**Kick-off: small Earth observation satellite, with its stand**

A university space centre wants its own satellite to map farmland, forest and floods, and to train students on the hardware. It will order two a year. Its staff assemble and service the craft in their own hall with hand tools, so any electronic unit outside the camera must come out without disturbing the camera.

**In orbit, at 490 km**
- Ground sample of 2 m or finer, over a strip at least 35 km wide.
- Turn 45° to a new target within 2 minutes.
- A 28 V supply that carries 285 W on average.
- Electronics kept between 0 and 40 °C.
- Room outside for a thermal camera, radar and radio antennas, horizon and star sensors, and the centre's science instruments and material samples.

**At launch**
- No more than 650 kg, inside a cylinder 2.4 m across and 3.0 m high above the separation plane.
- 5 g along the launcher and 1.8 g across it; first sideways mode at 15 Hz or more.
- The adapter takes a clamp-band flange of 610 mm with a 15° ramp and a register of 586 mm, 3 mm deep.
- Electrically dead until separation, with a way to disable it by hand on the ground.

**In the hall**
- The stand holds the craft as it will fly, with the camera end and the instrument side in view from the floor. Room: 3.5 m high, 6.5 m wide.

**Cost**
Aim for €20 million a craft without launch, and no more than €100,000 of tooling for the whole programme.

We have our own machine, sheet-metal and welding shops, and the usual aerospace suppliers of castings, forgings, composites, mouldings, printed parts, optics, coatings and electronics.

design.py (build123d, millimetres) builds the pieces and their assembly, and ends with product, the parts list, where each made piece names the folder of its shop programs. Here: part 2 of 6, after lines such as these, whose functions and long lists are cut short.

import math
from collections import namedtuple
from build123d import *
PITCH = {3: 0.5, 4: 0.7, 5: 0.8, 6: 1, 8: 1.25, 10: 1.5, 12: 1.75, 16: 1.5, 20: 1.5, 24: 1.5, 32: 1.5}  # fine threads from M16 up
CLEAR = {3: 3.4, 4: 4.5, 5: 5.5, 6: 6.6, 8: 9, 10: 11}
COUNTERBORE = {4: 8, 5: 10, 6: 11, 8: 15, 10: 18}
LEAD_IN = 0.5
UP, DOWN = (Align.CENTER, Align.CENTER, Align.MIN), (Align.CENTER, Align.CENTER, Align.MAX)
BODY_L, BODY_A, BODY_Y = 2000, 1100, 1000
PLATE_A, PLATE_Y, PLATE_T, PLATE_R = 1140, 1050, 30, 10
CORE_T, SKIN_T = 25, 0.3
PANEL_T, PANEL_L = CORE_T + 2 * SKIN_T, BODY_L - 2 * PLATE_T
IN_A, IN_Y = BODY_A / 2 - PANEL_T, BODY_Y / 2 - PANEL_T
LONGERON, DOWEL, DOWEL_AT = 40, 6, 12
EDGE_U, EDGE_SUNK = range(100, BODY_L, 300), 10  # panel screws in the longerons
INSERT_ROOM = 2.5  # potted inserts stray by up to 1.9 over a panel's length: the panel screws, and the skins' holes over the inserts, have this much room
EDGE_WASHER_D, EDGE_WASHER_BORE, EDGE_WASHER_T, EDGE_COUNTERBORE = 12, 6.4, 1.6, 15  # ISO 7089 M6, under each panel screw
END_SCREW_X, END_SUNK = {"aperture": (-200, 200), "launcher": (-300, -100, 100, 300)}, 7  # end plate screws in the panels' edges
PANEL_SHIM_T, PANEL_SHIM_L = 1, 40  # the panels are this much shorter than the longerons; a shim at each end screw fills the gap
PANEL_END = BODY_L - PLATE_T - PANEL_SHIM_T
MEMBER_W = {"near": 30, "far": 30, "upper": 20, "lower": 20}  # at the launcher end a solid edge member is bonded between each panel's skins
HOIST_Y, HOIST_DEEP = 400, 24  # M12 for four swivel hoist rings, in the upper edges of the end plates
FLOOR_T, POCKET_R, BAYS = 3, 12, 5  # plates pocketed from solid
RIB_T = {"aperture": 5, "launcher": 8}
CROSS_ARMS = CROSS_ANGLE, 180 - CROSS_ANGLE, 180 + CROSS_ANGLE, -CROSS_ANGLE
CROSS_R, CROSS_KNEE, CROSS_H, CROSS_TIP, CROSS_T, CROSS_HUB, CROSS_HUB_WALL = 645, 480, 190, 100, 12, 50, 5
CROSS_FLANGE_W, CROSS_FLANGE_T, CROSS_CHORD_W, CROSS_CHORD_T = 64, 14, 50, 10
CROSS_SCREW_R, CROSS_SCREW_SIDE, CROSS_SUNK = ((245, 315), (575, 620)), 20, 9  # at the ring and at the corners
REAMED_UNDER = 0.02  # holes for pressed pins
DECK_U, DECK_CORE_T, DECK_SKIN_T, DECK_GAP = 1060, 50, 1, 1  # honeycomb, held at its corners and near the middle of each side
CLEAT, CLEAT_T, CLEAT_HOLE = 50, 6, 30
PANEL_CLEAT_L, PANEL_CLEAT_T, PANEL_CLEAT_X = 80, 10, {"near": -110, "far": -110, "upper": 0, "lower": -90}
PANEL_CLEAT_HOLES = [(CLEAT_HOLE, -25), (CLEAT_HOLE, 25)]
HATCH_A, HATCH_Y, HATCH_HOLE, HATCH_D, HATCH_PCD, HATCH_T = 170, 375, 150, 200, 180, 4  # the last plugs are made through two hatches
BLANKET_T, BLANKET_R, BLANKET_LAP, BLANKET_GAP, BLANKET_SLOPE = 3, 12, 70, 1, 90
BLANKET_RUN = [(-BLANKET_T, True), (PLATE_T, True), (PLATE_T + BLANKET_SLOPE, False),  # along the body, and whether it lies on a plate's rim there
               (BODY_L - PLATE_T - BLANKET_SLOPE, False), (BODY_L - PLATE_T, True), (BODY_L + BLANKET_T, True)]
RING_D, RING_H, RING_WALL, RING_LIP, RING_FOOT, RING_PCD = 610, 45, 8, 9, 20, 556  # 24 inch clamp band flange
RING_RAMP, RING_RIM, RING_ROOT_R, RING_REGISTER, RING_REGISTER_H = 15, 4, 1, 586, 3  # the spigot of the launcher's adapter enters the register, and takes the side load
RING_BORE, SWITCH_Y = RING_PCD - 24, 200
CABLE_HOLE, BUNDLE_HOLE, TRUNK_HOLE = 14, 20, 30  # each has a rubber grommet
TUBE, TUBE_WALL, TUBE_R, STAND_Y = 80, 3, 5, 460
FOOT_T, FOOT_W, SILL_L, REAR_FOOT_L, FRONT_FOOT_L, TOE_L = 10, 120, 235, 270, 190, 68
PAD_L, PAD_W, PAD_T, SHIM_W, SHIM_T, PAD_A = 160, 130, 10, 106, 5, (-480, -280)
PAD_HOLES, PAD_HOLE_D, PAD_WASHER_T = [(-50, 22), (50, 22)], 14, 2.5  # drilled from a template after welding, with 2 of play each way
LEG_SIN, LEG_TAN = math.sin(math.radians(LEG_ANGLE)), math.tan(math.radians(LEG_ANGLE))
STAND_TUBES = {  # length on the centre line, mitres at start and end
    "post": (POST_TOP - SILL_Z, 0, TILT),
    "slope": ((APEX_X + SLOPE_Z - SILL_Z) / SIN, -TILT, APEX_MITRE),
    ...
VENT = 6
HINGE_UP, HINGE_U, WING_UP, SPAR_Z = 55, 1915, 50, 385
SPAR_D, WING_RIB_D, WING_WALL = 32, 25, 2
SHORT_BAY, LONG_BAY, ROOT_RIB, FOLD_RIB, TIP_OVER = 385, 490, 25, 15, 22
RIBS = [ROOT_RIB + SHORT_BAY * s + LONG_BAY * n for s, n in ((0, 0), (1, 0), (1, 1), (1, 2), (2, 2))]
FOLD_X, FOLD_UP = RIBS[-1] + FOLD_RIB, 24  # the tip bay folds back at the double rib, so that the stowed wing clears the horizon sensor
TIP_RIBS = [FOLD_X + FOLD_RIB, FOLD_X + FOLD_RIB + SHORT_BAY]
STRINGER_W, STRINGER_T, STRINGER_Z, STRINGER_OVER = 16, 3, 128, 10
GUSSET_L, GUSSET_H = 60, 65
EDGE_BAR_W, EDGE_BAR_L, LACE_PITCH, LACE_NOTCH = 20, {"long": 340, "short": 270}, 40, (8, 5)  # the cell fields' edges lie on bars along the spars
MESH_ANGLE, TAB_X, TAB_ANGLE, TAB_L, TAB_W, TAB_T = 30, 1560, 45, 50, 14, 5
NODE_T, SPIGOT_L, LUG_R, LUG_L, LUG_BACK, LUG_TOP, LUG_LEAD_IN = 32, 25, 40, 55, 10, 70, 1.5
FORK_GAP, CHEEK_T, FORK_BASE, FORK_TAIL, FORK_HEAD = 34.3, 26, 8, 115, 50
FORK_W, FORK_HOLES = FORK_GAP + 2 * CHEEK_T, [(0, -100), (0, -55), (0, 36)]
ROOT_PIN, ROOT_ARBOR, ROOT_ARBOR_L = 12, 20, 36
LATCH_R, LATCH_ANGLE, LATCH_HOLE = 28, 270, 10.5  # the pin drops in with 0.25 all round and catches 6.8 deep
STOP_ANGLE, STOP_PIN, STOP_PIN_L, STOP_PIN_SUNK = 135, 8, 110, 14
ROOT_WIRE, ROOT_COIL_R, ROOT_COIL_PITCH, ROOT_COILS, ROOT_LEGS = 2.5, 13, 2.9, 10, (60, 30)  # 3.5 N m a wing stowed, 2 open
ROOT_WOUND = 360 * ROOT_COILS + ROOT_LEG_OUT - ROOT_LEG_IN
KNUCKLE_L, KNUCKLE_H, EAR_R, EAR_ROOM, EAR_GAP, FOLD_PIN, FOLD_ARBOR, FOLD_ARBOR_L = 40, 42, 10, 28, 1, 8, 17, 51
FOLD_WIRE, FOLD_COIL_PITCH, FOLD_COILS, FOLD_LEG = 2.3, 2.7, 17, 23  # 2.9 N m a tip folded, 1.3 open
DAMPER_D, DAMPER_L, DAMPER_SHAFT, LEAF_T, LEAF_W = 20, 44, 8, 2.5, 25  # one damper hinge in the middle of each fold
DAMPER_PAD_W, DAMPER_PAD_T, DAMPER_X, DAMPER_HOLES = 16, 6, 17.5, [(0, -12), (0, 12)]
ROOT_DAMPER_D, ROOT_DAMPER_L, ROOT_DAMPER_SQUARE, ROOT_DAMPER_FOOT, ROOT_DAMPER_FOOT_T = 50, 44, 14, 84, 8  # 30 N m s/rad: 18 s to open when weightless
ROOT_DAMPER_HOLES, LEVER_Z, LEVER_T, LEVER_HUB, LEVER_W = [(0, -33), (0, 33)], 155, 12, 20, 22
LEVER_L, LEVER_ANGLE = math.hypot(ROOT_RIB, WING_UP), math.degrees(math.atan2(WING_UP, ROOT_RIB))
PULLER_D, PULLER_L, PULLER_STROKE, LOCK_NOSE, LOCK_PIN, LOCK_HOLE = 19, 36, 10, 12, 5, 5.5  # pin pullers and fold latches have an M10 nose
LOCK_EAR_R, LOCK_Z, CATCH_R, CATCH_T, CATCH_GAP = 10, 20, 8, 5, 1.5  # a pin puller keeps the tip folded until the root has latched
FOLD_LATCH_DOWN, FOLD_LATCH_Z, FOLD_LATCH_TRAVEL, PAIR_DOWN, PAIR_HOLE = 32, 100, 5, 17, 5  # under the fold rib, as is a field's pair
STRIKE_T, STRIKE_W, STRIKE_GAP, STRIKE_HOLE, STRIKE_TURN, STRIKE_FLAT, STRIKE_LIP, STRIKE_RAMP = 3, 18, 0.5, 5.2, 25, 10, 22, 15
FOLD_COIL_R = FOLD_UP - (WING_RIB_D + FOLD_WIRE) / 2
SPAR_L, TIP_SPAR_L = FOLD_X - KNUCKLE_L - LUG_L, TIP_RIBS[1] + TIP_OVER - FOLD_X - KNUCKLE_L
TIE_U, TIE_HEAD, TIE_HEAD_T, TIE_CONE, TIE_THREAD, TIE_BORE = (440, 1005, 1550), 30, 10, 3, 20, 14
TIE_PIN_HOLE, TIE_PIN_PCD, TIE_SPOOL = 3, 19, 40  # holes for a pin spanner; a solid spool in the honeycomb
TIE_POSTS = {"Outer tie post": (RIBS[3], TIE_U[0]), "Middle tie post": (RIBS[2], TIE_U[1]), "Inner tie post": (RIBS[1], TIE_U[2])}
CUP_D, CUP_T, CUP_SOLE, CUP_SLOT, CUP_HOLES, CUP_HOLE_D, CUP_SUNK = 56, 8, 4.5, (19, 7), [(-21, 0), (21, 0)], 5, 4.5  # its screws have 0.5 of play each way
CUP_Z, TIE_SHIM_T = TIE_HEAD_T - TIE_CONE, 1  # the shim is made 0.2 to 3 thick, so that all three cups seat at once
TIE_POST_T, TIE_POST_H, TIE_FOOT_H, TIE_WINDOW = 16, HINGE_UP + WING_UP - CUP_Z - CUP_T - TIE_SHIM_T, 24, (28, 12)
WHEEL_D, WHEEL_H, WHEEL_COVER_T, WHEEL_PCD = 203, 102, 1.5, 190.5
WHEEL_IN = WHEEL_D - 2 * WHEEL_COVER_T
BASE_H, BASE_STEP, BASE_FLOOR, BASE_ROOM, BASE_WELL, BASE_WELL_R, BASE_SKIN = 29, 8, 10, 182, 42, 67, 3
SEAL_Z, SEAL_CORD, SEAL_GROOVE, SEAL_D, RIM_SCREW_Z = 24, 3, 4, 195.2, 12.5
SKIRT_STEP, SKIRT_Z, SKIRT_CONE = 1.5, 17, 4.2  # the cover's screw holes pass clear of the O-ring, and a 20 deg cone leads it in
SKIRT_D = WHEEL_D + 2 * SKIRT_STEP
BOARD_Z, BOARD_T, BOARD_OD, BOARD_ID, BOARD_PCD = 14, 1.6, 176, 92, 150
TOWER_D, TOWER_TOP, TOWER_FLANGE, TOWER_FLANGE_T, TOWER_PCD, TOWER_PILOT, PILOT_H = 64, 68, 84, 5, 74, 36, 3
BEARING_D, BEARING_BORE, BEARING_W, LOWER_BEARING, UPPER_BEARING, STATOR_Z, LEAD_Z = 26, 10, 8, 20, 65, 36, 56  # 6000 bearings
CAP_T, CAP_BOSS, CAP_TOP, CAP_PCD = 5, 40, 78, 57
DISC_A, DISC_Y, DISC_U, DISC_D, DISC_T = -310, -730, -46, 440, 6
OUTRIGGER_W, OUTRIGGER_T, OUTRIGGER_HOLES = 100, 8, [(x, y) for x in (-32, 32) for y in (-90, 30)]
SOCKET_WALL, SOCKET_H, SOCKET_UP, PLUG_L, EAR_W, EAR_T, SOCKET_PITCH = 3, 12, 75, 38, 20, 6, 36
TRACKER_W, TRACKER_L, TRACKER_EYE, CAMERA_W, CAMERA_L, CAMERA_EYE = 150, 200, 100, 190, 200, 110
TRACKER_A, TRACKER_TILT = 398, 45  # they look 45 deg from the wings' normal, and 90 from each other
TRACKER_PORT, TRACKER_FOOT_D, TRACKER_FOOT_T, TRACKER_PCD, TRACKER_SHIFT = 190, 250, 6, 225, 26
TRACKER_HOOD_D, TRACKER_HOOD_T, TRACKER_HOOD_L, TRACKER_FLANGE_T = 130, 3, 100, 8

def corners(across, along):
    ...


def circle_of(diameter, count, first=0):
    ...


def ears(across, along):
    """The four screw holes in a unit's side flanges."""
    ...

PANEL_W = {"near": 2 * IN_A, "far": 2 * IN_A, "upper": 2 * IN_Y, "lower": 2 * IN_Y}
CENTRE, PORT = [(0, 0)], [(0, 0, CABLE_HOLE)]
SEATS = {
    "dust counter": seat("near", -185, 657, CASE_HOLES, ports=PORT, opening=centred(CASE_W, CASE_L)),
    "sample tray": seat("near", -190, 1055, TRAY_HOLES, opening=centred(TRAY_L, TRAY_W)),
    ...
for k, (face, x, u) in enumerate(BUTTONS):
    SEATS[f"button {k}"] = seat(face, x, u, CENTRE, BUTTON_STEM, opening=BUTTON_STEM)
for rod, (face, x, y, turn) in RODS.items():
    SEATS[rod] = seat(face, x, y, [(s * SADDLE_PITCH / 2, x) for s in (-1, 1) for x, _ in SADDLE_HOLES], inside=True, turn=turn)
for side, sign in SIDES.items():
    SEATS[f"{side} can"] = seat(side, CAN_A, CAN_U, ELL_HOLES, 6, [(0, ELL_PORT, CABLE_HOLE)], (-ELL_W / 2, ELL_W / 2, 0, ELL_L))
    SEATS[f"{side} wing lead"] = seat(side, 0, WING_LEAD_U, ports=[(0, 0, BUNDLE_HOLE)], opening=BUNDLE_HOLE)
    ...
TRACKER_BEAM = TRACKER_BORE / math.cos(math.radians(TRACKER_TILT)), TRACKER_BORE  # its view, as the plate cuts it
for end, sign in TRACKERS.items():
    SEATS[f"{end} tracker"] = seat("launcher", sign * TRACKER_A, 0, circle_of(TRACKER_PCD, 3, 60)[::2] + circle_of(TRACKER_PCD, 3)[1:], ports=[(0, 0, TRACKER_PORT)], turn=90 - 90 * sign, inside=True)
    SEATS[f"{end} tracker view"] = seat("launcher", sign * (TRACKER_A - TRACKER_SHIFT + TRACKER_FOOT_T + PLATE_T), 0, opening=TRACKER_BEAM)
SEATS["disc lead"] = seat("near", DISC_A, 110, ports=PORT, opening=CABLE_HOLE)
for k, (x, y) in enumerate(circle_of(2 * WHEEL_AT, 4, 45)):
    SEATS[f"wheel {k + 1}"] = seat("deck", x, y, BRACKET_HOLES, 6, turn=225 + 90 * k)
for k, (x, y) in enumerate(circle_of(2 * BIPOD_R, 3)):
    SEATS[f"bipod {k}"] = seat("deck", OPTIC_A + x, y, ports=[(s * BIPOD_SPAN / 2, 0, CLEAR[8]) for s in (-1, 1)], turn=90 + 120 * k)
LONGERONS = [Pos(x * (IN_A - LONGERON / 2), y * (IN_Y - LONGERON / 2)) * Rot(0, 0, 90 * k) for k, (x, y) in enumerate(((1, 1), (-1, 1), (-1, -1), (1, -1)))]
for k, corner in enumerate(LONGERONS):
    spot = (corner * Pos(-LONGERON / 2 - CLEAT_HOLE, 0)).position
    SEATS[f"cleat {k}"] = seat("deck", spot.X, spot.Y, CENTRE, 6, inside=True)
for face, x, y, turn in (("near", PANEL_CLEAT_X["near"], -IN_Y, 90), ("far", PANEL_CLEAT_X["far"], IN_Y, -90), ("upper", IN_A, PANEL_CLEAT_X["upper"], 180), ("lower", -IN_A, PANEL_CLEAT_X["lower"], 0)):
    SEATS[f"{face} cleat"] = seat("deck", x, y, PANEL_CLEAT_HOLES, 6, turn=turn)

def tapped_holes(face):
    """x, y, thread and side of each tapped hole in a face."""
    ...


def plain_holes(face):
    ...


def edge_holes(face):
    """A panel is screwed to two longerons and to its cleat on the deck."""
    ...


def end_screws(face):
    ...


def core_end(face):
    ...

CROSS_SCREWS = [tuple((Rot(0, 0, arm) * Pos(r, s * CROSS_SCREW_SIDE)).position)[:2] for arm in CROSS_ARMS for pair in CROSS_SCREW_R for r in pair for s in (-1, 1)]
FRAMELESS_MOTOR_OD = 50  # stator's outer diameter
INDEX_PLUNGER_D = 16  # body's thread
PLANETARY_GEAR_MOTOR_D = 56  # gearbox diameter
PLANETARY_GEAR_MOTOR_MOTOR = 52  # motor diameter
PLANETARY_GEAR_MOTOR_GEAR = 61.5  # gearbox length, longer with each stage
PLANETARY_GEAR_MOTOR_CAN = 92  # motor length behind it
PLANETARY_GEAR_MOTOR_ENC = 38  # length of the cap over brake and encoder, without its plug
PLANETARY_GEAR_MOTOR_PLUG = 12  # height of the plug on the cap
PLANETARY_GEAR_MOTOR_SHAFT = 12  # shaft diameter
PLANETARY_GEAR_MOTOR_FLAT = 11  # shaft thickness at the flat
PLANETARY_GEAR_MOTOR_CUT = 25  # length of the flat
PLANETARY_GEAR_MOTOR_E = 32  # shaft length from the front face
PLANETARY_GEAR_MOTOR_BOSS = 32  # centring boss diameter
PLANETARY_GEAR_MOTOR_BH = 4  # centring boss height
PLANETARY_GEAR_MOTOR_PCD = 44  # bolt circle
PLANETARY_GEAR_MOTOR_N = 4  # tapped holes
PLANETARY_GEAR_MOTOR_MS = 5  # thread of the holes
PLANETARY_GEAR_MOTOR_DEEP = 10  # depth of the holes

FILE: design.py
def make_planetary_gear_motor_gearbox():
    with BuildPart() as box:
        with Locations((0, 0, -PLANETARY_GEAR_MOTOR_GEAR / 2)):
            Cylinder(PLANETARY_GEAR_MOTOR_D / 2, PLANETARY_GEAR_MOTOR_GEAR)
        chamfer(box.edges(), 0.4)
        with BuildSketch(Plane.XY.offset(-PLANETARY_GEAR_MOTOR_DEEP - 1), Plane.XY.offset(2 - PLANETARY_GEAR_MOTOR_GEAR)):
            Circle(PLANETARY_GEAR_MOTOR_D / 2)
            Circle(PLANETARY_GEAR_MOTOR_D / 2 - 0.4, mode=Mode.SUBTRACT)
        extrude(amount=0.5, mode=Mode.SUBTRACT)  # joints of front cover, ring gear and motor flange
        with Locations((0, 0, PLANETARY_GEAR_MOTOR_BH / 2)):
            Cylinder(PLANETARY_GEAR_MOTOR_BOSS / 2, PLANETARY_GEAR_MOTOR_BH)
        with PolarLocations(PLANETARY_GEAR_MOTOR_PCD / 2, PLANETARY_GEAR_MOTOR_N, 45):
            Cylinder(PLANETARY_GEAR_MOTOR_MS / 2, 2 * PLANETARY_GEAR_MOTOR_DEEP, mode=Mode.SUBTRACT)
        Cylinder(PLANETARY_GEAR_MOTOR_SHAFT / 2 + 0.1, 2 * PLANETARY_GEAR_MOTOR_DEEP, mode=Mode.SUBTRACT)
    return box.part


def make_planetary_gear_motor_motor():
    end = -PLANETARY_GEAR_MOTOR_GEAR - PLANETARY_GEAR_MOTOR_CAN
    with BuildPart() as motor:
        with Locations((0, 0, end + PLANETARY_GEAR_MOTOR_CAN / 2)):
            Cylinder(PLANETARY_GEAR_MOTOR_MOTOR / 2, PLANETARY_GEAR_MOTOR_CAN)
        fillet(motor.edges().group_by(Axis.Z)[0], PLANETARY_GEAR_MOTOR_MOTOR * 0.03)
        with Locations((0, 0, end + PLANETARY_GEAR_MOTOR_CAN * 0.45)):
            Cylinder(PLANETARY_GEAR_MOTOR_MOTOR / 2 + 0.08, PLANETARY_GEAR_MOTOR_CAN * 0.6)  # flux ring rolled round the can
        with Locations((0, 0, end - PLANETARY_GEAR_MOTOR_ENC / 2)):
            Cylinder(PLANETARY_GEAR_MOTOR_MOTOR * 0.45, PLANETARY_GEAR_MOTOR_ENC)  # brake and encoder under their cap
        with Locations((0, 0, end - PLANETARY_GEAR_MOTOR_ENC)):
            Cylinder(7, PLANETARY_GEAR_MOTOR_PLUG, align=DOWN)  # eight-way plug
    return motor.part


def make_planetary_gear_motor_shaft():
    with BuildPart() as shaft:
        with Locations((0, 0, (PLANETARY_GEAR_MOTOR_E - PLANETARY_GEAR_MOTOR_DEEP) / 2)):
            Cylinder(PLANETARY_GEAR_MOTOR_SHAFT / 2, PLANETARY_GEAR_MOTOR_E + PLANETARY_GEAR_MOTOR_DEEP)
        chamfer(shaft.edges().group_by(Axis.Z)[-1], 0.4)
        with Locations((PLANETARY_GEAR_MOTOR_FLAT, 0, PLANETARY_GEAR_MOTOR_E - PLANETARY_GEAR_MOTOR_CUT / 2)):
            Box(PLANETARY_GEAR_MOTOR_SHAFT, PLANETARY_GEAR_MOTOR_SHAFT, PLANETARY_GEAR_MOTOR_CUT, mode=Mode.SUBTRACT)  # the flat
    return shaft.part


FLANGED_BUSH_COMPOSITE_BORE = 12  # shaft diameter
FLANGED_BUSH_COMPOSITE_OD = 14  # housing bore
FLANGED_BUSH_COMPOSITE_L = 9  # length in all, flange included
FLANGED_BUSH_COMPOSITE_FLANGE = 20  # flange diameter
FLANGED_BUSH_COMPOSITE_WALL = 1.0  # wall and flange thickness
FLANGED_BUSH_COMPOSITE_CH = 0.6  # length of the 20 degree lead-in outside


def make_flanged_bush_composite_bush():
    lead = FLANGED_BUSH_COMPOSITE_CH * math.tan(math.radians(20))
    with BuildPart() as bush:
        with Locations((0, 0, FLANGED_BUSH_COMPOSITE_WALL - FLANGED_BUSH_COMPOSITE_L)):
            Cylinder(FLANGED_BUSH_COMPOSITE_OD / 2, FLANGED_BUSH_COMPOSITE_L, align=(Align.CENTER, Align.CENTER, Align.MIN))
        chamfer(bush.edges().filter_by(GeomType.CIRCLE).sort_by(Axis.Z)[0], FLANGED_BUSH_COMPOSITE_CH, lead, reference=bush.faces().filter_by(GeomType.CYLINDER)[0])
        Cylinder(FLANGED_BUSH_COMPOSITE_FLANGE / 2, FLANGED_BUSH_COMPOSITE_WALL, align=(Align.CENTER, Align.CENTER, Align.MIN))
        Cylinder(FLANGED_BUSH_COMPOSITE_BORE / 2, 3 * FLANGED_BUSH_COMPOSITE_L, mode=Mode.SUBTRACT)
        fillet(bush.edges().filter_by(GeomType.CIRCLE).group_by(Axis.Z)[-1].sort_by(SortBy.RADIUS)[0], 0.9 * FLANGED_BUSH_COMPOSITE_WALL)  # the bend
        with Locations((0, -FLANGED_BUSH_COMPOSITE_FLANGE / 2, 0)):
            Box(0.1 + 0.008 * FLANGED_BUSH_COMPOSITE_OD, FLANGED_BUSH_COMPOSITE_FLANGE, 3 * FLANGED_BUSH_COMPOSITE_L, mode=Mode.SUBTRACT)  # the joint
    return bush.part


WAVE_WASHER_OD = 25.6  # outer diameter
WAVE_WASHER_ID = 21.4  # inner diameter
WAVE_WASHER_T = 0.3  # sheet thickness
WAVE_WASHER_HIGH = 1.4


def wave_washer_helper(radius):
    turns = [math.radians(10 * i) for i in range(36)]
    wave = (WAVE_WASHER_HIGH - WAVE_WASHER_T) / 2
    return Edge.make_spline([(radius * math.cos(a), radius * math.sin(a), wave + wave * math.cos(3 * a)) for a in turns], periodic=True)


def make_wave_washer_washer():
    with BuildPart() as washer:
        sheet = Face.make_surface_from_curves(wave_washer_helper(WAVE_WASHER_ID / 2), wave_washer_helper(WAVE_WASHER_OD / 2))  # the waved underside
        extrude(sheet, amount=WAVE_WASHER_T, dir=(0, 0, 1))
    return washer.part


# ---------------------------------------------------------------- features

def drill(spots, d, depth, z=0):
    """Holes from height z of the current plane downward."""
    with Locations(*[(x, y, z) for x, y in spots]):
        Cylinder(d / 2, depth, align=DOWN, mode=Mode.SUBTRACT)


def tap(spots, d, depth, z=0):
    """Blind tapped holes, drilled three pitches deeper."""
    drill(spots, d, depth, z)
    drill(spots, round(d - PITCH[d], 1), depth + 3 * PITCH[d], z)


def turned(*points):
    """The half section (radius, height) of a round piece."""
    with BuildSketch(Plane.XZ) as half:
        with BuildLine():
            Polyline(*points, close=True)
        make_face()
    return half.sketch


def stud_end(d, length):
    """The half section of a threaded stud under z = 0, from its chamfered tip to the relief at the shoulder."""
    r, pitch = d / 2, PITCH[d]
    return (r - 0.7 * pitch, -length), (r, 0.7 * pitch - length), (r, -2 * pitch), (r - 0.7 * pitch, -2 * pitch), (r - 0.7 * pitch, 0)


def strip(line, t, r, plane=Plane.XZ):
    """The edge view of sheet that is bent along a centre line, with inside radius r."""
    with BuildSketch(plane) as edge:
        with BuildLine():
            FilletPolyline(*line, radius=r + t / 2)
        trace(line_width=t)
    return edge.sketch


def tube(d, wall, length):
    with BuildPart() as piece:
        with BuildSketch():
            Circle(d / 2)
            Circle(d / 2 - wall, mode=Mode.SUBTRACT)
        extrude(amount=length)
    return piece.part


def ring_plate(outer, inner, t, holes=(), d=0):
    with BuildPart() as piece:
        with BuildSketch():
            Circle(outer / 2)
            Circle(inner / 2, mode=Mode.SUBTRACT)
        extrude(amount=t)
        if holes:
            drill(holes, d, t, t)
    return piece.part


def flat_plate(across, along, r, t, holes=(), d=0):
    with BuildPart() as piece:
        with BuildSketch():
            RectangleRounded(across, along, r)
        extrude(amount=t)
        if holes:
            drill(holes, d, t, t)
    return piece.part


def spun(line, t, radii):
    """A shell spun over the half section line, which starts on the axis and is its inside; radii round its corners."""
    with BuildPart() as shell:
        with BuildSketch(Plane.XZ):
            with BuildLine() as inside:
                Polyline(*line)
                for corner, r in zip(line[1:], radii):
                    fillet(inside.vertices().sort_by_distance((*corner, 0))[0], r)
                offset(amount=t, side=Side.RIGHT)
            make_face()
        revolve(axis=Axis.Z)
    return shell.part


# ---------------------------------------------------------------- frame

def make_longeron():
    with BuildPart() as bar:
        with Locations((0, 0, PLATE_T)):
            Box(LONGERON, LONGERON, PANEL_L, align=UP)
        for side in (Plane.YZ, Plane((0, 0, 0), (-1, 0, 0), (0, 1, 0))):
            with Locations(side):
                tap([(0, u) for u in EDGE_U], 6, 11, LONGERON / 2)
        with Locations(Plane((0, 0, 0), (0, -1, 0), (-1, 0, 0))):
            tap([(0, DECK_U - CLEAT_HOLE)], 6, 12, LONGERON / 2)
        for end, way in ((BODY_L - PLATE_T, 1), (PLATE_T, -1)):
            with Locations(Plane((0, 0, end), (1, 0, 0), (0, 0, way))):
                tap(CENTRE, 10, 20)
                drill([(DOWEL_AT, way * DOWEL_AT)], DOWEL - REAMED_UNDER, 15)
    return bar.part


def pockets(across, along, rib, bosses, lands):
    """A grid of pockets between ribs and lands. A web ties each boss (x, y, radius) to its nearest rib."""
    pitch_x, pitch_y = (across + rib) / BAYS, (along + rib) / BAYS
    web, standing = rib + 2 * POCKET_R, list(lands)
    for x, y, r in bosses:
        to_x, to_y = pitch_x / 2 - x % pitch_x, pitch_y / 2 - y % pitch_y
        standing.append(Pos(x, y) * Face(Wire.make_circle(r + POCKET_R)))
        if r < min(abs(to_x), abs(to_y)):
            standing.append(Pos(x + to_x / 2, y) * Face.make_rect(abs(to_x), web) if abs(to_x) < abs(to_y) else Pos(x, y + to_y / 2) * Face.make_rect(web, abs(to_y)))
    with BuildSketch() as reach:  # where the cutter's centre can go
        with GridLocations(pitch_x, pitch_y, BAYS, BAYS):
            Rectangle(pitch_x - web, pitch_y - web)
        add(standing, mode=Mode.SUBTRACT)
    with BuildSketch() as grid:
        add([Face(floor.outer_wire().offset_2d(POCKET_R)) for floor in reach.faces() if floor.area > 4 * POCKET_R**2])
    return grid.sketch


def boss_sizes(face):
    bosses = [(x, y, d + 5) for x, y, d, _ in tapped_holes(face) if (face, d) != ("launcher", 8)] + [(x, y, d / 2 + 9) for x, y, d in plain_holes(face)]
    return bosses + [(corner.position.X, corner.position.Y, LONGERON) for corner in LONGERONS]


def launcher_lands():
    """The plate stays solid under the ring and where the cross is screwed to it; each land is grown by the cutter's radius."""
    with BuildSketch(mode=Mode.PRIVATE) as lands:
        Circle(RING_D / 2 - RING_LIP + POCKET_R)
        Circle(RING_BORE / 2 - POCKET_R, mode=Mode.SUBTRACT)
        for first, last in CROSS_SCREW_R:
            with Locations(*[Rot(0, 0, arm) * Pos((first + last) / 2, 0) for arm in CROSS_ARMS]):
                RectangleRounded(last - first + 2 * (CROSS_SCREW_SIDE + POCKET_R), CROSS_FLANGE_W + 2 * POCKET_R, 2 * POCKET_R)
    return lands.faces()


def end_plate(face):
    """A plate with its outside at z = 0, pocketed from inside, with the holes of all that it carries."""
    with BuildPart() as plate:
        with BuildSketch():
            RectangleRounded(PLATE_A, PLATE_Y, PLATE_R)
        extrude(amount=-PLATE_T)
        for d in sorted({hole[2] for hole in plain_holes(face)}):
            drill([(x, y) for x, y, size in plain_holes(face) if size == d], d, PLATE_T)
        for d, inside in sorted({hole[2:] for hole in tapped_holes(face)}):
            spots = [(x, -y if inside else y) for x, y, *kind in tapped_holes(face) if kind == [d, inside]]
            with Locations(Pos(0, 0, -PLATE_T) * Rot(180, 0, 0) if inside else Pos()):
                drill(spots, d, PLATE_T) if d >= 16 else tap(spots, d, min(2 * d + 2, 20))
        frame_holes(face)
        lands = launcher_lands() if face == "launcher" else ()
        extrude(Pos(0, 0, -PLATE_T) * pockets(2 * IN_A, 2 * IN_Y, RIB_T[face], boss_sizes(face), lands), amount=PLATE_T - FLOOR_T, dir=(0, 0, 1), mode=Mode.SUBTRACT)
    return plate.part


def frame_holes(face):
    """An end plate is screwed and dowelled to the longerons, and screwed to the panels' edges."""
    posts = corners(2 * IN_A - LONGERON, 2 * IN_Y - LONGERON)
    drill(posts, CLEAR[10], PLATE_T)
    drill(posts, COUNTERBORE[10], 11)
    drill(end_screws(face), CLEAR[6], PLATE_T)
    drill(end_screws(face), COUNTERBORE[6], END_SUNK)
    with Locations(Pos(0, 0, -PLATE_T) * Rot(180, 0, 0)):
        drill(corners(2 * (IN_A + DOWEL_AT) - LONGERON, 2 * (IN_Y + DOWEL_AT) - LONGERON), DOWEL + 0.05, 12)
    with Locations(Plane((PLATE_A / 2, 0, -PLATE_T / 2), (0, 1, 0), (1, 0, 0))):
        tap([(-HOIST_Y, 0), (HOIST_Y, 0)], 12, HOIST_DEEP)
    if face == "aperture":  # the outrigger's screws
        with Locations(Plane((DISC_A, PLATE_Y / 2, -PLATE_T / 2), (1, 0, 0), (0, 1, 0))):
            tap([(x, 0) for x, _ in OUTRIGGER_HOLES[::2]], 6, 14)
    else:
        drill(CROSS_SCREWS, CLEAR[8], PLATE_T)
        drill(CROSS_SCREWS, COUNTERBORE[8], CROSS_SUNK)


def make_aperture_plate():
    return end_plate("aperture")


def make_launcher_plate():
    return end_plate("launcher")


def cross_plate(reach, width, t):
    with BuildPart() as plate:
        with BuildSketch() as arms:
            for arm in CROSS_ARMS[:2]:
                Rectangle(2 * reach, width, rotation=arm)
            fillet([v for v in arms.vertices() if math.hypot(v.X, v.Y) < width], width / 2)
        extrude(amount=t)
    return plate.part


def make_cross_flange():
    """Its top, toward the launcher plate, is faced and tapped after welding."""
    with BuildPart() as flange:
        add(cross_plate(CROSS_R, CROSS_FLANGE_W, CROSS_FLANGE_T))
        drill(CROSS_SCREWS, 8, CROSS_FLANGE_T, CROSS_FLANGE_T)
    return flange.part


def make_cross_chord():
    with BuildPart() as chord:
        add(cross_plate(CROSS_KNEE, CROSS_CHORD_W, CROSS_CHORD_T))
        drill(CENTRE, CROSS_CHORD_T, CROSS_CHORD_T, CROSS_CHORD_T)  # it vents the hub
    return chord.part


def make_cross_web():
    """x runs from the hub's axis to the corner; its edge at y = 0 is welded to the flange."""
    hub = CROSS_HUB / 2
    with BuildPart() as web:
        with BuildSketch():
            Polygon((hub, 0), (hub, -CROSS_H), (CROSS_KNEE, -CROSS_H), (CROSS_R, -CROSS_TIP), (CROSS_R, 0), align=None)
        extrude(amount=CROSS_T / 2, both=True)
    return web.part


def make_cross_hub():
    return tube(CROSS_HUB, CROSS_HUB_WALL, CROSS_H)


def edge_member(face):
    """Its edge at y = 0 takes the launcher plate's screws. On the side panels it takes the last screws of the wing's forks and damper too, whichever way round it lies."""
    holes = {(s * abs(x), y - PANEL_END, d) for x, y, d, _ in tapped_holes(face) if y > core_end(face) for s in (-1, 1)}
    with BuildPart() as member:
        Box(PANEL_W[face], MEMBER_W[face], CORE_T, align=(Align.CENTER, Align.MAX, Align.MIN))
        for x, y, d in sorted(holes):
            drill([(x, y)], d, CORE_T, CORE_T)
        with Locations(Pos(0, 0, CORE_T / 2) * Rot(-90, 0, 0)):
            tap([(x, 0) for x in END_SCREW_X["launcher"]], 6, 13)
    return member.part


def make_long_edge_member():
    return edge_member("near")


def make_short_edge_member():
    return edge_member("upper")


def deck_layer(t, margin):
    """The upper panel comes on last, with its cables laid: they enter a notch."""
    across, along, trunk = 2 * (IN_A - DECK_GAP), 2 * (IN_Y - DECK_GAP), SEATS["upper trunk"].at.position
    with BuildPart() as layer:
        with BuildSketch():
            Rectangle(across, along)
            with Locations(*corners(across, along)):
                RectangleRounded(2 * LONGERON + 8, 2 * LONGERON + 8, POCKET_R, mode=Mode.SUBTRACT)
            with Locations((IN_A, trunk.Y)):
                SlotCenterToCenter(2 * (IN_A - trunk.X), 2 * TRUNK_HOLE, mode=Mode.SUBTRACT)
            add(layer_holes("deck", margin), mode=Mode.SUBTRACT)
        extrude(amount=t)
    return layer.part


def make_deck_skin():
    return deck_layer(DECK_SKIN_T, INSERT_ROOM)


def make_deck_core():
    return deck_layer(DECK_CORE_T, 0)


def make_deck_cleat():
    with BuildPart() as cleat:
        with BuildSketch(Plane.XZ):
            Rectangle(CLEAT, CLEAT_T, align=Align.MIN)
            Rectangle(CLEAT_T, CLEAT, align=Align.MIN)
        extrude(amount=LONGERON / 2 - 2, both=True)
        drill([(CLEAT_HOLE, 0)], CLEAR[6], CLEAT_T, CLEAT_T)
        with Locations(Plane.YZ):
            drill([(0, CLEAT_HOLE)], CLEAR[6], CLEAT_T, CLEAT_T)
    return cleat.part


def make_panel_cleat():
    with BuildPart() as cleat:
        with BuildSketch(Plane.XZ):
            Rectangle(CLEAT, PANEL_CLEAT_T, align=Align.MIN)
            Rectangle(PANEL_CLEAT_T, CLEAT, align=Align.MIN)
        extrude(amount=PANEL_CLEAT_L / 2, both=True)
        drill(PANEL_CLEAT_HOLES, CLEAR[6], PANEL_CLEAT_T, PANEL_CLEAT_T)
        with Locations(Plane.YZ):
            drill([(y, up) for up, y in PANEL_CLEAT_HOLES], 6, PANEL_CLEAT_T, PANEL_CLEAT_T)
    return cleat.part


def make_panel_shim():
    return flat_plate(PANEL_SHIM_L, CORE_T, 2, PANEL_SHIM_T, CENTRE, CLEAR[6])


def make_hatch_cover():
    with BuildPart() as cover:
        Cylinder(HATCH_D / 2, HATCH_T, align=UP)
        drill(SEATS["near hatch"].holes, CLEAR[5], HATCH_T, HATCH_T)
    return cover.part


TRACKER_HOLES = ears(TRACKER_W, TRACKER_W - EAR_W)
TRACKER_AXIS = Pos(TRACKER_SHIFT, 0, TRACKER_FOOT_T) * Rot(0, TRACKER_TILT, 0)


def make_tracker_foot():
    with BuildPart() as foot:
        with BuildSketch():
            Circle(TRACKER_FOOT_D / 2)
            with Locations((TRACKER_SHIFT, 0)):
                Ellipse(TRACKER_BEAM[0] / 2, TRACKER_BEAM[1] / 2, mode=Mode.SUBTRACT)
        extrude(amount=TRACKER_FOOT_T)
        drill(SEATS["upper tracker"].holes, CLEAR[5], TRACKER_FOOT_T, TRACKER_FOOT_T)
    return foot.part


def make_tracker_hood():
    """A tube along x; its mitred end stands on the foot."""
    with BuildPart() as hood:
        with BuildSketch(Plane.YZ.offset(TRACKER_HOOD_L)):
            Circle(TRACKER_HOOD_D / 2)
            Circle(TRACKER_HOOD_D / 2 - TRACKER_HOOD_T, mode=Mode.SUBTRACT)
        extrude(amount=-TRACKER_HOOD_L - TRACKER_HOOD_D)
        split(bisect_by=Plane((0, 0, 0), z_dir=(1, -math.tan(math.radians(TRACKER_TILT)), 0)), keep=Keep.TOP)
    return hood.part


def make_tracker_flange():
    with BuildPart() as flange:
        add(flat_plate(TRACKER_W, TRACKER_HOOD_D + 10, 6, TRACKER_FLANGE_T, TRACKER_HOLES, 5))
        drill(CENTRE, TRACKER_EYE, TRACKER_FLANGE_T, TRACKER_FLANGE_T)
    return flange.part


RING_ROOT = RING_H - RING_RIM - RING_LIP * math.tan(math.radians(RING_RAMP))  # where the ramp meets the neck


def make_launcher_ring():
    r, register, floor = RING_D / 2, RING_REGISTER / 2, RING_H - RING_REGISTER_H
    neck, bore = r - RING_LIP, r - RING_LIP - RING_WALL
    with BuildPart() as ring:
        revolve(turned((RING_BORE / 2, 0), (neck, 0), (neck, RING_ROOT), (r, RING_H - RING_RIM), (r, RING_H - LEAD_IN), (r - LEAD_IN, RING_H), (register + LEAD_IN, RING_H),
                       (register, RING_H - LEAD_IN), (register, floor), (bore, floor), (bore, RING_FOOT), (RING_BORE / 2, RING_FOOT)), Axis.Z)
        fillet(ring.edges().filter_by(GeomType.CIRCLE).filter_by_position(Axis.Z, RING_ROOT - 0.1, RING_ROOT + 0.1), RING_ROOT_R)
        drill(SEATS["ring"].holes, CLEAR[8], RING_FOOT, RING_FOOT)
    return ring.part


def layer_holes(face, margin):
    """Holes in a layer of honeycomb for inserts (margin wider than their threads) and cables."""
    holes = [(x, y, d + margin) for x, y, d, _ in tapped_holes(face)] + plain_holes(face)
    with BuildSketch(mode=Mode.PRIVATE) as cuts:
        for d in sorted({hole[2] for hole in holes}):
            with Locations(*[(x, y) for x, y, size in holes if size == d]):
                Circle(d / 2)
    return cuts.sketch


def panel_layer(face, t, margin, end=PANEL_END):
    with BuildPart() as layer:
        with BuildSketch():
            with Locations((0, (PLATE_T + end) / 2)):
                Rectangle(PANEL_W[face], end - PLATE_T)
            add(layer_holes(face, margin), mode=Mode.SUBTRACT)
        extrude(amount=t)
    return layer.part


def panel_skin(face):
    with BuildPart() as skin:
        add(panel_layer(face, SKIN_T, INSERT_ROOM))
        drill(edge_holes(face), EDGE_COUNTERBORE, SKIN_T, SKIN_T)
    return skin.part


def make_near_skin():
    return panel_skin("near")


def make_far_skin():
    return panel_skin("far")


def make_upper_skin():
    return panel_skin("upper")


def make_lower_skin():
    return panel_skin("lower")


def openings(face):
    """Where a blanket is cut away for what stands on its face."""
    with BuildSketch() as cuts:
        for s in SEATS.values():
            if s.face == face and s.opening:
                spot = Pos(s.at.position.X, s.at.position.Y)
                if not isinstance(s.opening, tuple):
                    with Locations(spot):
                        Circle(s.opening / 2 + BLANKET_GAP)
                elif len(s.opening) == 2:
                    with Locations(spot):
                        Ellipse(*[d / 2 + BLANKET_GAP for d in s.opening])
                else:
                    x0, x1, y0, y1 = s.opening
                    with Locations(s.at * Pos((x0 + x1) / 2, (y0 + y1) / 2)):
                        RectangleRounded(x1 - x0 + 2 * BLANKET_GAP, y1 - y0 + 2 * BLANKET_GAP, BLANKET_GAP)
    return cuts.sketch


def make_end_blanket(face):
    with BuildPart() as blanket:
        add(flat_plate(PLATE_A, PLATE_Y, PLATE_R, BLANKET_T))
        extrude(openings(face), amount=BLANKET_T, dir=(0, 0, 1), mode=Mode.SUBTRACT)
    return blanket.part


def make_side_blanket(face):
    """At each end it slopes up from the panel, and over the plate's rim."""
    inside = [(u, (PLATE_Y - BODY_Y) / 2 * on_rim) for u, on_rim in BLANKET_RUN]
    with BuildPart() as blanket:
        with BuildSketch(Plane.YZ):
            Polygon(*inside, *[(u, z + BLANKET_T) for u, z in inside[::-1]], align=None)
        extrude(amount=IN_A, both=True)
        extrude(openings(face), amount=PLATE_T, dir=(0, 0, 1), mode=Mode.SUBTRACT)
    return blanket.part


def make_wrapped_blanket(face):
    """Its edges go round the body's corners and lap over the side blankets; its ends slope up over the rims as theirs do."""
    with BuildPart() as blanket:
        for grow, mode in ((BLANKET_T, Mode.ADD), (0, Mode.SUBTRACT)):
            for u, on_rim in BLANKET_RUN:
                across, deep = (PLATE_Y, PLATE_A) if on_rim else (BODY_Y, BODY_A)
                with BuildSketch(Plane((0, u, -BODY_A / 2), (1, 0, 0), (0, 1, 0))):
                    RectangleRounded(across + 2 * (BLANKET_T + grow), deep + 2 * grow, BLANKET_R + grow)
            loft(ruled=True, mode=mode)
        split(bisect_by=Plane.XY.offset(-BLANKET_LAP))
        extrude(openings(face), amount=PLATE_T, dir=(0, 0, 1), mode=Mode.SUBTRACT)
    return blanket.part


def make_ring_blanket():
    """It shades the plate inside the launcher ring."""
    with BuildPart() as blanket:
        Cylinder(RING_BORE / 2 - BLANKET_GAP, BLANKET_T, align=UP)
        drill([(0, SWITCH_Y)], BUNDLE_HOLE, BLANKET_T, BLANKET_T)
    return blanket.part

# ---------------------------------------------------------------- stand

def stand_tube(name):
    length, start, end = STAND_TUBES[name]
    with BuildPart() as member:
        with BuildSketch(Plane.YZ.offset(-TUBE)):
            RectangleRounded(TUBE, TUBE, TUBE_R)
            RectangleRounded(TUBE - 2 * TUBE_WALL, TUBE - 2 * TUBE_WALL, TUBE_R - TUBE_WALL, mode=Mode.SUBTRACT)
        extrude(amount=length + 2 * TUBE)
        for x, mitre, keep in ((0, start, Keep.TOP), (length, end, Keep.BOTTOM)):
            split(bisect_by=Plane((x, 0, 0), z_dir=(1, -math.tan(math.radians(mitre)), 0)), keep=keep)
        if name != "sill":
            with Locations(Plane.XZ):
                drill([(length / 2, 0)], VENT, TUBE_WALL, TUBE / 2)
    return member.part


def make_stand_post():
    return stand_tube("post")


def make_stand_slope():
    return stand_tube("slope")


def make_stand_leg():
    return stand_tube("leg")


def make_stand_rail():
    return stand_tube("rail")


def make_stand_sill():
    return stand_tube("sill")


def make_stand_cross_tube():
    return stand_tube("cross")


def make_rear_foot():
    return flat_plate(REAR_FOOT_L, FOOT_W, 8, FOOT_T)


def make_front_foot():
    return flat_plate(FRONT_FOOT_L, FOOT_W, 8, FOOT_T)


def make_foot_gusset():
    with BuildPart() as gusset:
        with BuildSketch():
            Polygon((-TOE_L, 0), (0, 0), (-TOE_L, TOE_L * LEG_TAN), align=None)
        extrude(amount=FOOT_T)
    return gusset.part


def pad(width, t):
    with BuildPart() as plate:
        with BuildSketch():
            with Locations((0, width / 2)):
                RectangleRounded(PAD_L, width, 6)
        extrude(amount=t)
        drill(PAD_HOLES, PAD_HOLE_D, t, t)
    return plate.part


def make_stand_pad():
    return pad(PAD_W, PAD_T)


def make_stand_shim():
    return pad(SHIM_W, SHIM_T)


# ---------------------------------------------------------------- wings

def spar(length, ribs):
    """A long tube along z; the ribs enter it through holes in the wall at +x."""
    with BuildPart() as piece:
        add(tube(SPAR_D, WING_WALL, length))
        with Locations(Plane.YZ):
            drill([(0, z) for z in ribs], WING_RIB_D, SPAR_D / 2, SPAR_D / 2)
    return piece.part


def make_wing_spar():
    return spar(SPAR_L, [x - LUG_L for x in RIBS[1:-1]])


def make_tip_spar():
    return spar(TIP_SPAR_L, [TIP_SPAR_L - TIP_OVER])


def make_wing_rib():
    return tube(WING_RIB_D, WING_WALL, 2 * SPAR_Z)


def stringer(ribs):
    with BuildPart() as bar:
        Box(ribs[-1] - ribs[0] + 2 * STRINGER_OVER, STRINGER_W, STRINGER_T, align=UP)
    return bar.part


def make_wing_stringer():
    return stringer(RIBS)


def make_tip_stringer():
    return stringer(TIP_RIBS)


def gusset(sides):
    """It lies on a rib, with its long edge against the spar, and sweeps out to one side or both."""
    half = WING_RIB_D / 2
    with BuildPart() as plate:
        with BuildSketch():
            with Locations((0, GUSSET_H / 2)):
                Rectangle(2 * half, GUSSET_H)
            for side in sides:
                with Locations((side * (half + GUSSET_L / 2), GUSSET_H / 2)):
                    Rectangle(GUSSET_L, GUSSET_H)
                with Locations((side * (half + GUSSET_L), GUSSET_H)):
                    Circle(GUSSET_L - 2, mode=Mode.SUBTRACT)
        extrude(amount=STRINGER_T)
    return plate.part


def make_rib_gusset():
    return gusset((-1, 1))


def make_corner_gusset():
    return gusset((1,))


def edge_bar(kind):
    """It lies against a spar between the gussets; the lacing passes through its notches."""
    with BuildPart() as bar:
        with BuildSketch():
            Rectangle(EDGE_BAR_L[kind], EDGE_BAR_W, align=(Align.CENTER, Align.MIN))
            with GridLocations(LACE_PITCH, 0, EDGE_BAR_L[kind] // LACE_PITCH, 1):
                RectangleRounded(LACE_NOTCH[0], 2 * LACE_NOTCH[1], 2, mode=Mode.SUBTRACT)
        extrude(amount=STRINGER_T)
    return bar.part


def make_long_edge_bar():
    return edge_bar("long")


def make_short_edge_bar():
    return edge_bar("short")


def saddle(tube_d, reach, width, r, t):
    """A plate that is welded across a tube on z, and reaches along y to a round end."""
    with BuildPart() as plate:
        with BuildSketch():
            Rectangle(width, reach, align=(Align.CENTER, Align.MIN))
            with Locations((0, reach)):
                Circle(r)
            Circle(tube_d / 2, mode=Mode.SUBTRACT)
        extrude(amount=t / 2, both=True)
    return plate.part


def ear(tube_d, reach, r, t, hole, width=None):
    with BuildPart() as plate:
        add(saddle(tube_d, reach, width or 2 * r, r, t))
        drill([(0, reach)], hole, t, t / 2)
    return plate.part


def make_spar_tab():
    """On the ground, the cord that takes the wing's weight is hooked in it."""
    return ear(SPAR_D, TAB_L, TAB_W / 2, TAB_T, 6)


def make_tip_lock_ear():
    return ear(WING_RIB_D, FOLD_UP, LOCK_EAR_R, LOCK_NOSE, 10)


def make_tip_catch():
    return ear(WING_RIB_D, FOLD_UP, CATCH_R, CATCH_T, LOCK_HOLE)


def make_fold_latch_ear():
    with BuildPart() as plate:
        add(ear(WING_RIB_D, FOLD_LATCH_DOWN, LOCK_EAR_R, LOCK_NOSE, 10))
        drill([(0, PAIR_DOWN)], PAIR_HOLE, LOCK_NOSE, LOCK_NOSE / 2)
    return plate.part


def make_damper_lever():
    with BuildPart() as lever:
        add(saddle(WING_RIB_D, LEVER_L, LEVER_W, LEVER_HUB, LEVER_T))
        with Locations((0, LEVER_L)):
            Box(ROOT_DAMPER_SQUARE + 0.2, ROOT_DAMPER_SQUARE + 0.2, LEVER_T, mode=Mode.SUBTRACT)
        with Locations(Rot(-90, 0, 0)):  # the set screw
            drill(CENTRE, 5, LEVER_HUB, LEVER_L + LEVER_HUB)
    return lever.part


STRIKE_RIB = Vector(2 * FOLD_RIB, FOLD_LATCH_DOWN).rotate(Axis.Z, STRIKE_TURN)  # the tip's first rib, seen from the latch's hole
STRIKE_LINE = [(-STRIKE_FLAT - STRIKE_LIP * math.cos(math.radians(STRIKE_RAMP)), STRIKE_LIP * math.sin(math.radians(STRIKE_RAMP))), (-STRIKE_FLAT, 0), (STRIKE_RIB.X + STRIKE_W / 2, 0)]


def make_fold_strike():
    """Its lip pushes the fold latch's pin back, until that drops into the hole."""
    with BuildPart() as strike:
        extrude(strip(STRIKE_LINE, STRIKE_T, 1.5 * STRIKE_T), amount=STRIKE_W / 2, both=True)
        with Locations((STRIKE_RIB.X, 0)):
            Box(STRIKE_W, STRIKE_RIB.Y, STRIKE_T, align=(Align.CENTER, Align.MIN, Align.CENTER))
        drill([(STRIKE_RIB.X, STRIKE_RIB.Y)], WING_RIB_D, STRIKE_T, STRIKE_T / 2)
        drill(CENTRE, STRIKE_HOLE, STRIKE_T, STRIKE_T / 2)
    return strike.part


def tie_offset(name):
    rib, u = TIE_POSTS[name]
    return HINGE_U - u - rib


def tie_post(name):
    """It is welded under a rib, whose axis is z. The T-bolt's head turns between its two legs."""
    x, half, foot, neck = tie_offset(name), LOCK_EAR_R, CUP_D / 2, -PAIR_DOWN - PAIR_HOLE
    top, lean = TIE_FOOT_H - TIE_POST_H, math.copysign(half, tie_offset(name))
    with BuildPart() as post:
        with BuildSketch() as side:
            Polygon((-half, 0), (-half, neck - lean / 2), (x - foot, top - lean / 2), (x - foot, -TIE_POST_H), (x + foot, -TIE_POST_H), (x + foot, top + lean / 2), (half, neck + lean / 2), (half, 0), align=None)
            fillet([v for v in side.vertices() if -TIE_POST_H < v.Y < 0], 6)
            Circle(WING_RIB_D / 2, mode=Mode.SUBTRACT)
            with Locations((x, -TIE_POST_H)):
                RectangleRounded(TIE_WINDOW[0], 2 * TIE_WINDOW[1], 6, mode=Mode.SUBTRACT)
        extrude(amount=TIE_POST_T / 2, both=True)
        drill([(0, -PAIR_DOWN)], PAIR_HOLE, TIE_POST_T, TIE_POST_T / 2)
        with Locations(Pos(x, -TIE_POST_H) * Rot(90, 0, 0)):
            tap(CUP_HOLES, 4, 10)
    return post.part


def make_tie_cup():
    """Its hollow cone seats on the bush's; the T-bolt bears on its top."""
    mouth, deep = TIE_HEAD / 2, CUP_T - CUP_SOLE
    with BuildPart() as cup:
        revolve(turned((0, deep), (mouth - deep, deep), (mouth, 0), (CUP_D / 2, 0), (CUP_D / 2, CUP_T), (0, CUP_T)), Axis.Z)
        with BuildSketch():
            SlotOverall(*CUP_SLOT)
        extrude(amount=CUP_T, mode=Mode.SUBTRACT)
        drill(CUP_HOLES, CUP_HOLE_D, CUP_T, CUP_T)
        drill(CUP_HOLES, COUNTERBORE[4], CUP_SUNK, CUP_SUNK)
    return cup.part


def make_tie_shim():
    return ring_plate(CUP_D, TIE_WINDOW[0], TIE_SHIM_T, CUP_HOLES, CUP_HOLE_D)


def make_tie_spool():
    """It is bonded between the skins, and takes the clamp of bush and release unit."""
    return ring_plate(TIE_SPOOL, TIE_THREAD + 0.2, CORE_T)


def make_outer_tie_post():
    return tie_post("Outer tie post")


def make_middle_tie_post():
    return tie_post("Middle tie post")


def make_inner_tie_post():
    return tie_post("Inner tie post")


def make_spar_cap():
    plug = SPAR_D / 2 - WING_WALL - 0.05
    with BuildPart() as cap:
        revolve(turned((0, -8), (plug - 1, -8), (plug, -7), (plug, 0), (SPAR_D / 2 + 1, 0), (SPAR_D / 2 + 1, 2), (SPAR_D / 2 - 1, 4), (0, 4)), Axis.Z)
    return cap.part


def spigot(x, y):
    """The stub of a corner node, which enters the end of a spar."""
    with Locations(Plane((x, y, 0), z_dir=(1, 0, 0))):
        Cylinder(SPAR_D / 2 - WING_WALL - 0.1, SPIGOT_L, align=UP)


def make_root_lug():
    with BuildPart() as lug:
        with BuildSketch():
            Circle(LUG_R)
            with Locations((-LUG_BACK, 0)):
                Rectangle(LUG_BACK + LUG_L, LUG_TOP, align=Align.MIN)
        extrude(amount=NODE_T / 2, both=True)
        upright = lug.edges().filter_by(Axis.Z)
        fillet([e for e in upright if e.center().length < LUG_R + 1 and e.center().Y > -1], 7)
        fillet([e for e in lug.edges().filter_by(Axis.Z) if e.center().X < 0 and e.center().Y > LUG_TOP - 1], 10)
        chamfer(lug.edges().group_by(Axis.Z)[0] + lug.edges().group_by(Axis.Z)[-1], LUG_LEAD_IN)
        spigot(LUG_L, WING_UP)
        drill(CENTRE, ROOT_PIN + 2, NODE_T, NODE_T / 2)
        drill([(ROOT_RIB, WING_UP)], WING_RIB_D, NODE_T, NODE_T / 2)
        drill(circle_of(2 * LATCH_R, 1, LATCH_ANGLE), LATCH_HOLE, NODE_T, NODE_T / 2)
        with BuildSketch():  # the stop pin runs in this slot and ends the swing both ways
            with BuildLine(mode=Mode.PRIVATE) as track:
                CenterArc((0, 0), LATCH_R, STOP_ANGLE + 1, 88)
            SlotArc(track.edge(), STOP_PIN + 1)
        extrude(amount=NODE_T / 2, both=True, mode=Mode.SUBTRACT)
    return lug.part


def make_root_fork():
    seat_x = FORK_BASE - HINGE_UP
    with BuildPart() as fork:
        with BuildSketch():
            with BuildLine():
                ends = [(seat_x, -FORK_TAIL), (seat_x, FORK_HEAD)]
                touch = [math.atan2(y, x) + s * math.acos(LUG_R / math.hypot(x, y)) for (x, y), s in zip(ends, (1, -1))]
                low, high = [(LUG_R * math.cos(t), LUG_R * math.sin(t)) for t in touch]
                ThreePointArc(low, (LUG_R, 0), high)
                Polyline(high, ends[1], (-HINGE_UP, FORK_HEAD), (-HINGE_UP, -FORK_TAIL), ends[0], low)
            make_face()
        extrude(amount=FORK_W / 2, both=True)
        with Locations((seat_x, 0, 0)):
            Box(3 * LUG_R, 3 * FORK_TAIL, FORK_GAP, align=(Align.MIN, Align.CENTER, Align.CENTER), mode=Mode.SUBTRACT)
        drill(CENTRE, ROOT_PIN, FORK_W, FORK_W / 2)
        drill(circle_of(2 * LATCH_R, 1, STOP_ANGLE), STOP_PIN - REAMED_UNDER, FORK_W, FORK_W / 2)
        drill(circle_of(2 * LATCH_R, 1, LATCH_ANGLE), INDEX_PLUNGER_D, FORK_W, FORK_W / 2)
        with Locations(Plane.YZ):
            drill([(y, z) for z, y in FORK_HOLES], CLEAR[8], FORK_BASE, seat_x)
    return fork.part


def make_fold_knuckle():
    """Half of a fold hinge; the other half is the same piece turned round. Their end faces stop it open, their tops folded."""
    with BuildPart() as knuckle:
        with BuildSketch() as side:
            Rectangle(KNUCKLE_L, KNUCKLE_H, align=(Align.MIN, Align.MAX))
            Circle(EAR_R)
            fillet(side.vertices().sort_by_distance((EAR_R / 2, -EAR_R / 2, 0))[:2], 4.2)
        extrude(amount=NODE_T / 2, both=True)
        drill(CENTRE, EAR_ROOM, (NODE_T + EAR_GAP) / 2, EAR_GAP / 2)
        spigot(KNUCKLE_L, -FOLD_UP)
        drill(CENTRE, FOLD_PIN + 2, NODE_T, NODE_T / 2)
        drill([(FOLD_RIB, -FOLD_UP)], WING_RIB_D, NODE_T, NODE_T / 2)
    return knuckle.part


def make_damper_pad():
    with BuildPart() as bar:
        Box(DAMPER_PAD_W, DAMPER_L, DAMPER_PAD_T, align=UP)
        drill(DAMPER_HOLES, 4, DAMPER_PAD_T, DAMPER_PAD_T)
    return bar.part


def hinge_pin(d, grip, arbor, arbor_l, groove, groove_w):
    """Its long head is the spring's arbor; an E-clip holds it at the far side."""
    r, tip = d / 2 - 0.01, -grip - groove_w - 3
    with BuildPart() as pin:
        revolve(turned((0, tip), (r - LEAD_IN, tip), (r, tip + LEAD_IN), (r, -grip - groove_w), (groove / 2, -grip - groove_w), (groove / 2, -grip), (r, -grip), (r, 0),
                       (arbor / 2, 0), (arbor / 2, arbor_l), (arbor / 2 + 4, arbor_l), (arbor / 2 + 4, arbor_l + 3), (0, arbor_l + 3)), Axis.Z)
    return pin.part


def make_root_pin():
    return hinge_pin(ROOT_PIN, FORK_W + 0.2, ROOT_ARBOR, ROOT_ARBOR_L, 9, 1.2)


def make_fold_pin():
    return hinge_pin(FOLD_PIN, NODE_T + 0.2, FOLD_ARBOR, FOLD_ARBOR_L, 6, 0.8)


def spring_line(r, pitch, wound, legs):
    """The centre line of a torsion spring: a leg, a right-hand coil that starts on +x, and a leg."""
    with BuildLine(mode=Mode.PRIVATE):
        coil = Helix(pitch, pitch * wound / 360, r)
    return coil, Vector(r, -legs[0]), coil @ 1 + Vector(0, legs[1]).rotate(Axis.Z, wound)


def torsion_spring(wire, *winding):
    coil, first, last = spring_line(*winding)
    with BuildPart() as spring:
        with BuildSketch(Plane(coil @ 0, z_dir=coil % 0)):
            Circle(wire / 2)
        sweep(path=coil, is_frenet=True)
        for end, tip in ((coil @ 0, first), (coil @ 1, last)):
            with Locations(Plane(end, z_dir=tip - end)):
                Sphere(wire / 2 + 0.02)
                Cylinder(wire / 2, (tip - end).length, align=UP)
    return spring.part


ROOT_WINDING = (ROOT_COIL_R, ROOT_COIL_PITCH, ROOT_WOUND, ROOT_LEGS)
FOLD_WINDING = (FOLD_COIL_R, FOLD_COIL_PITCH, 360 * FOLD_COILS, (FOLD_LEG, FOLD_LEG))


def make_root_spring():
    return torsion_spring(ROOT_WIRE, *ROOT_WINDING)


def make_fold_spring():
    return torsion_spring(FOLD_WIRE, *FOLD_WINDING)


def make_tie_bush():
    """It is screwed into the release unit and guides its T-bolt; the stowed wing's cup seats on the cone of its head."""
    r, stem, tip = TIE_HEAD / 2, TIE_THREAD / 2, -PANEL_T - 12
    with BuildPart() as bush:
        revolve(turned((TIE_BORE / 2, tip), (stem - 1, tip), (stem, tip + 1), (stem, 0), (r, 0), (r, CUP_Z), (r - TIE_CONE, TIE_HEAD_T), (TIE_BORE / 2, TIE_HEAD_T)), Axis.Z)
        drill(circle_of(TIE_PIN_PCD, 2), TIE_PIN_HOLE, 5, TIE_HEAD_T)
    return bush.part


# ---------------------------------------------------------------- reaction wheels

RIM_SCREWS = [Rot(0, 0, 60 * k) * Location(Plane((SKIRT_D / 2, 0, RIM_SCREW_Z), (0, 1, 0), (1, 0, 0))) for k in range(6)]
WHEEL_SOCKET, PURGE_PORTS, BOARD_HOLES = [(BASE_WELL_R, 0)], circle_of(2 * BASE_WELL_R, 3)[1:], circle_of(BOARD_PCD, 3, 60)


def make_wheel_base():
    r, groove = WHEEL_IN / 2 - 0.2, (SEAL_Z - SEAL_GROOVE / 2, SEAL_Z + SEAL_GROOVE / 2)
    with BuildPart() as base:
        revolve(turned((0, 0), (SKIRT_D / 2, 0), (SKIRT_D / 2, BASE_STEP), (r + SKIRT_STEP, BASE_STEP), (r + SKIRT_STEP, SKIRT_Z - 1), (r, SKIRT_Z + 1), (r, groove[0]), (SEAL_D / 2, groove[0]),
                       (SEAL_D / 2, groove[1]), (r, groove[1]), (r, BASE_H - 1), (r - 1, BASE_H), (0, BASE_H)), Axis.Z)
        drill(CENTRE, BASE_ROOM, BASE_H - BASE_FLOOR, BASE_H)
        drill(circle_of(2 * BASE_WELL_R, 6, 30), BASE_WELL, BASE_FLOOR - BASE_SKIN, BASE_FLOOR)  # six wells leave six ribs
        drill(CENTRE, TOWER_PILOT, PILOT_H + 1, BASE_FLOOR)
        with Locations(*[(x, y, BASE_FLOOR) for x, y in BOARD_HOLES]):
            Cylinder(4, BOARD_Z - BASE_FLOOR, align=UP)
        tap(BOARD_HOLES, 3, 8, BOARD_Z)
        tap(circle_of(TOWER_PCD, 3), 4, 6, BASE_FLOOR)
        drill(WHEEL_SOCKET, 16, BASE_FLOOR, BASE_FLOOR)
        drill(PURGE_PORTS, 8, BASE_FLOOR, BASE_FLOOR)
        with Locations(Rot(180, 0, 0)):
            tap(circle_of(WHEEL_PCD, 6, 30), 4, 9)
        with Locations(*RIM_SCREWS):
            tap(CENTRE, 3, 5.5, r - WHEEL_D / 2)
    return base.part


def make_wheel_tower():
    foot, top, bore, seat = BASE_FLOOR - PILOT_H, BASE_FLOOR + TOWER_FLANGE_T, FRAMELESS_MOTOR_OD / 2 + 0.025, BEARING_D / 2 + 0.015
    room, floor = FRAMELESS_MOTOR_OD / 2 - 1, LOWER_BEARING + BEARING_W
    with BuildPart() as tower:
        revolve(turned((seat - 2, foot), (TOWER_PILOT / 2 - LEAD_IN, foot), (TOWER_PILOT / 2 - 0.02, foot + LEAD_IN), (TOWER_PILOT / 2 - 0.02, BASE_FLOOR), (TOWER_FLANGE / 2, BASE_FLOOR),
                       (TOWER_FLANGE / 2, top), (TOWER_D / 2, top), (TOWER_D / 2, TOWER_TOP), (bore + LEAD_IN, TOWER_TOP), (bore, TOWER_TOP - LEAD_IN), (bore, STATOR_Z), (room, STATOR_Z),
                       (room, floor), (seat + LEAD_IN, floor), (seat, floor - LEAD_IN), (seat, LOWER_BEARING), (seat - 2, LOWER_BEARING)), Axis.Z)
        drill(circle_of(TOWER_PCD, 3), CLEAR[4], TOWER_FLANGE_T, top)
        tap(circle_of(CAP_PCD, 3), 3, 8, TOWER_TOP)
        with Locations(Plane((0, 0, LEAD_Z), (0, -1, 0), (-1, 0, 0))):  # the motor's leads
            drill(CENTRE, 8, TOWER_D / 4, TOWER_D / 2)
    return tower.part


def make_bearing_cap():
    seat, floor, pilot = BEARING_D / 2 + 0.01, UPPER_BEARING + BEARING_W + WAVE_WASHER_HIGH, FRAMELESS_MOTOR_OD / 2
    with BuildPart() as cap:
        revolve(turned((seat + LEAD_IN, UPPER_BEARING), (pilot - LEAD_IN, UPPER_BEARING), (pilot, UPPER_BEARING + LEAD_IN), (pilot, TOWER_TOP), (TOWER_D / 2, TOWER_TOP), (TOWER_D / 2, TOWER_TOP + CAP_T),
                       (CAP_BOSS / 2, TOWER_TOP + CAP_T), (CAP_BOSS / 2 - 2, CAP_TOP), (seat - 3, CAP_TOP), (seat - 3, floor), (seat, floor), (seat, UPPER_BEARING + LEAD_IN)), Axis.Z)
        drill(circle_of(CAP_PCD, 3), CLEAR[3], CAP_T, TOWER_TOP + CAP_T)
    return cap.part


SHAFT_FLAT = 1
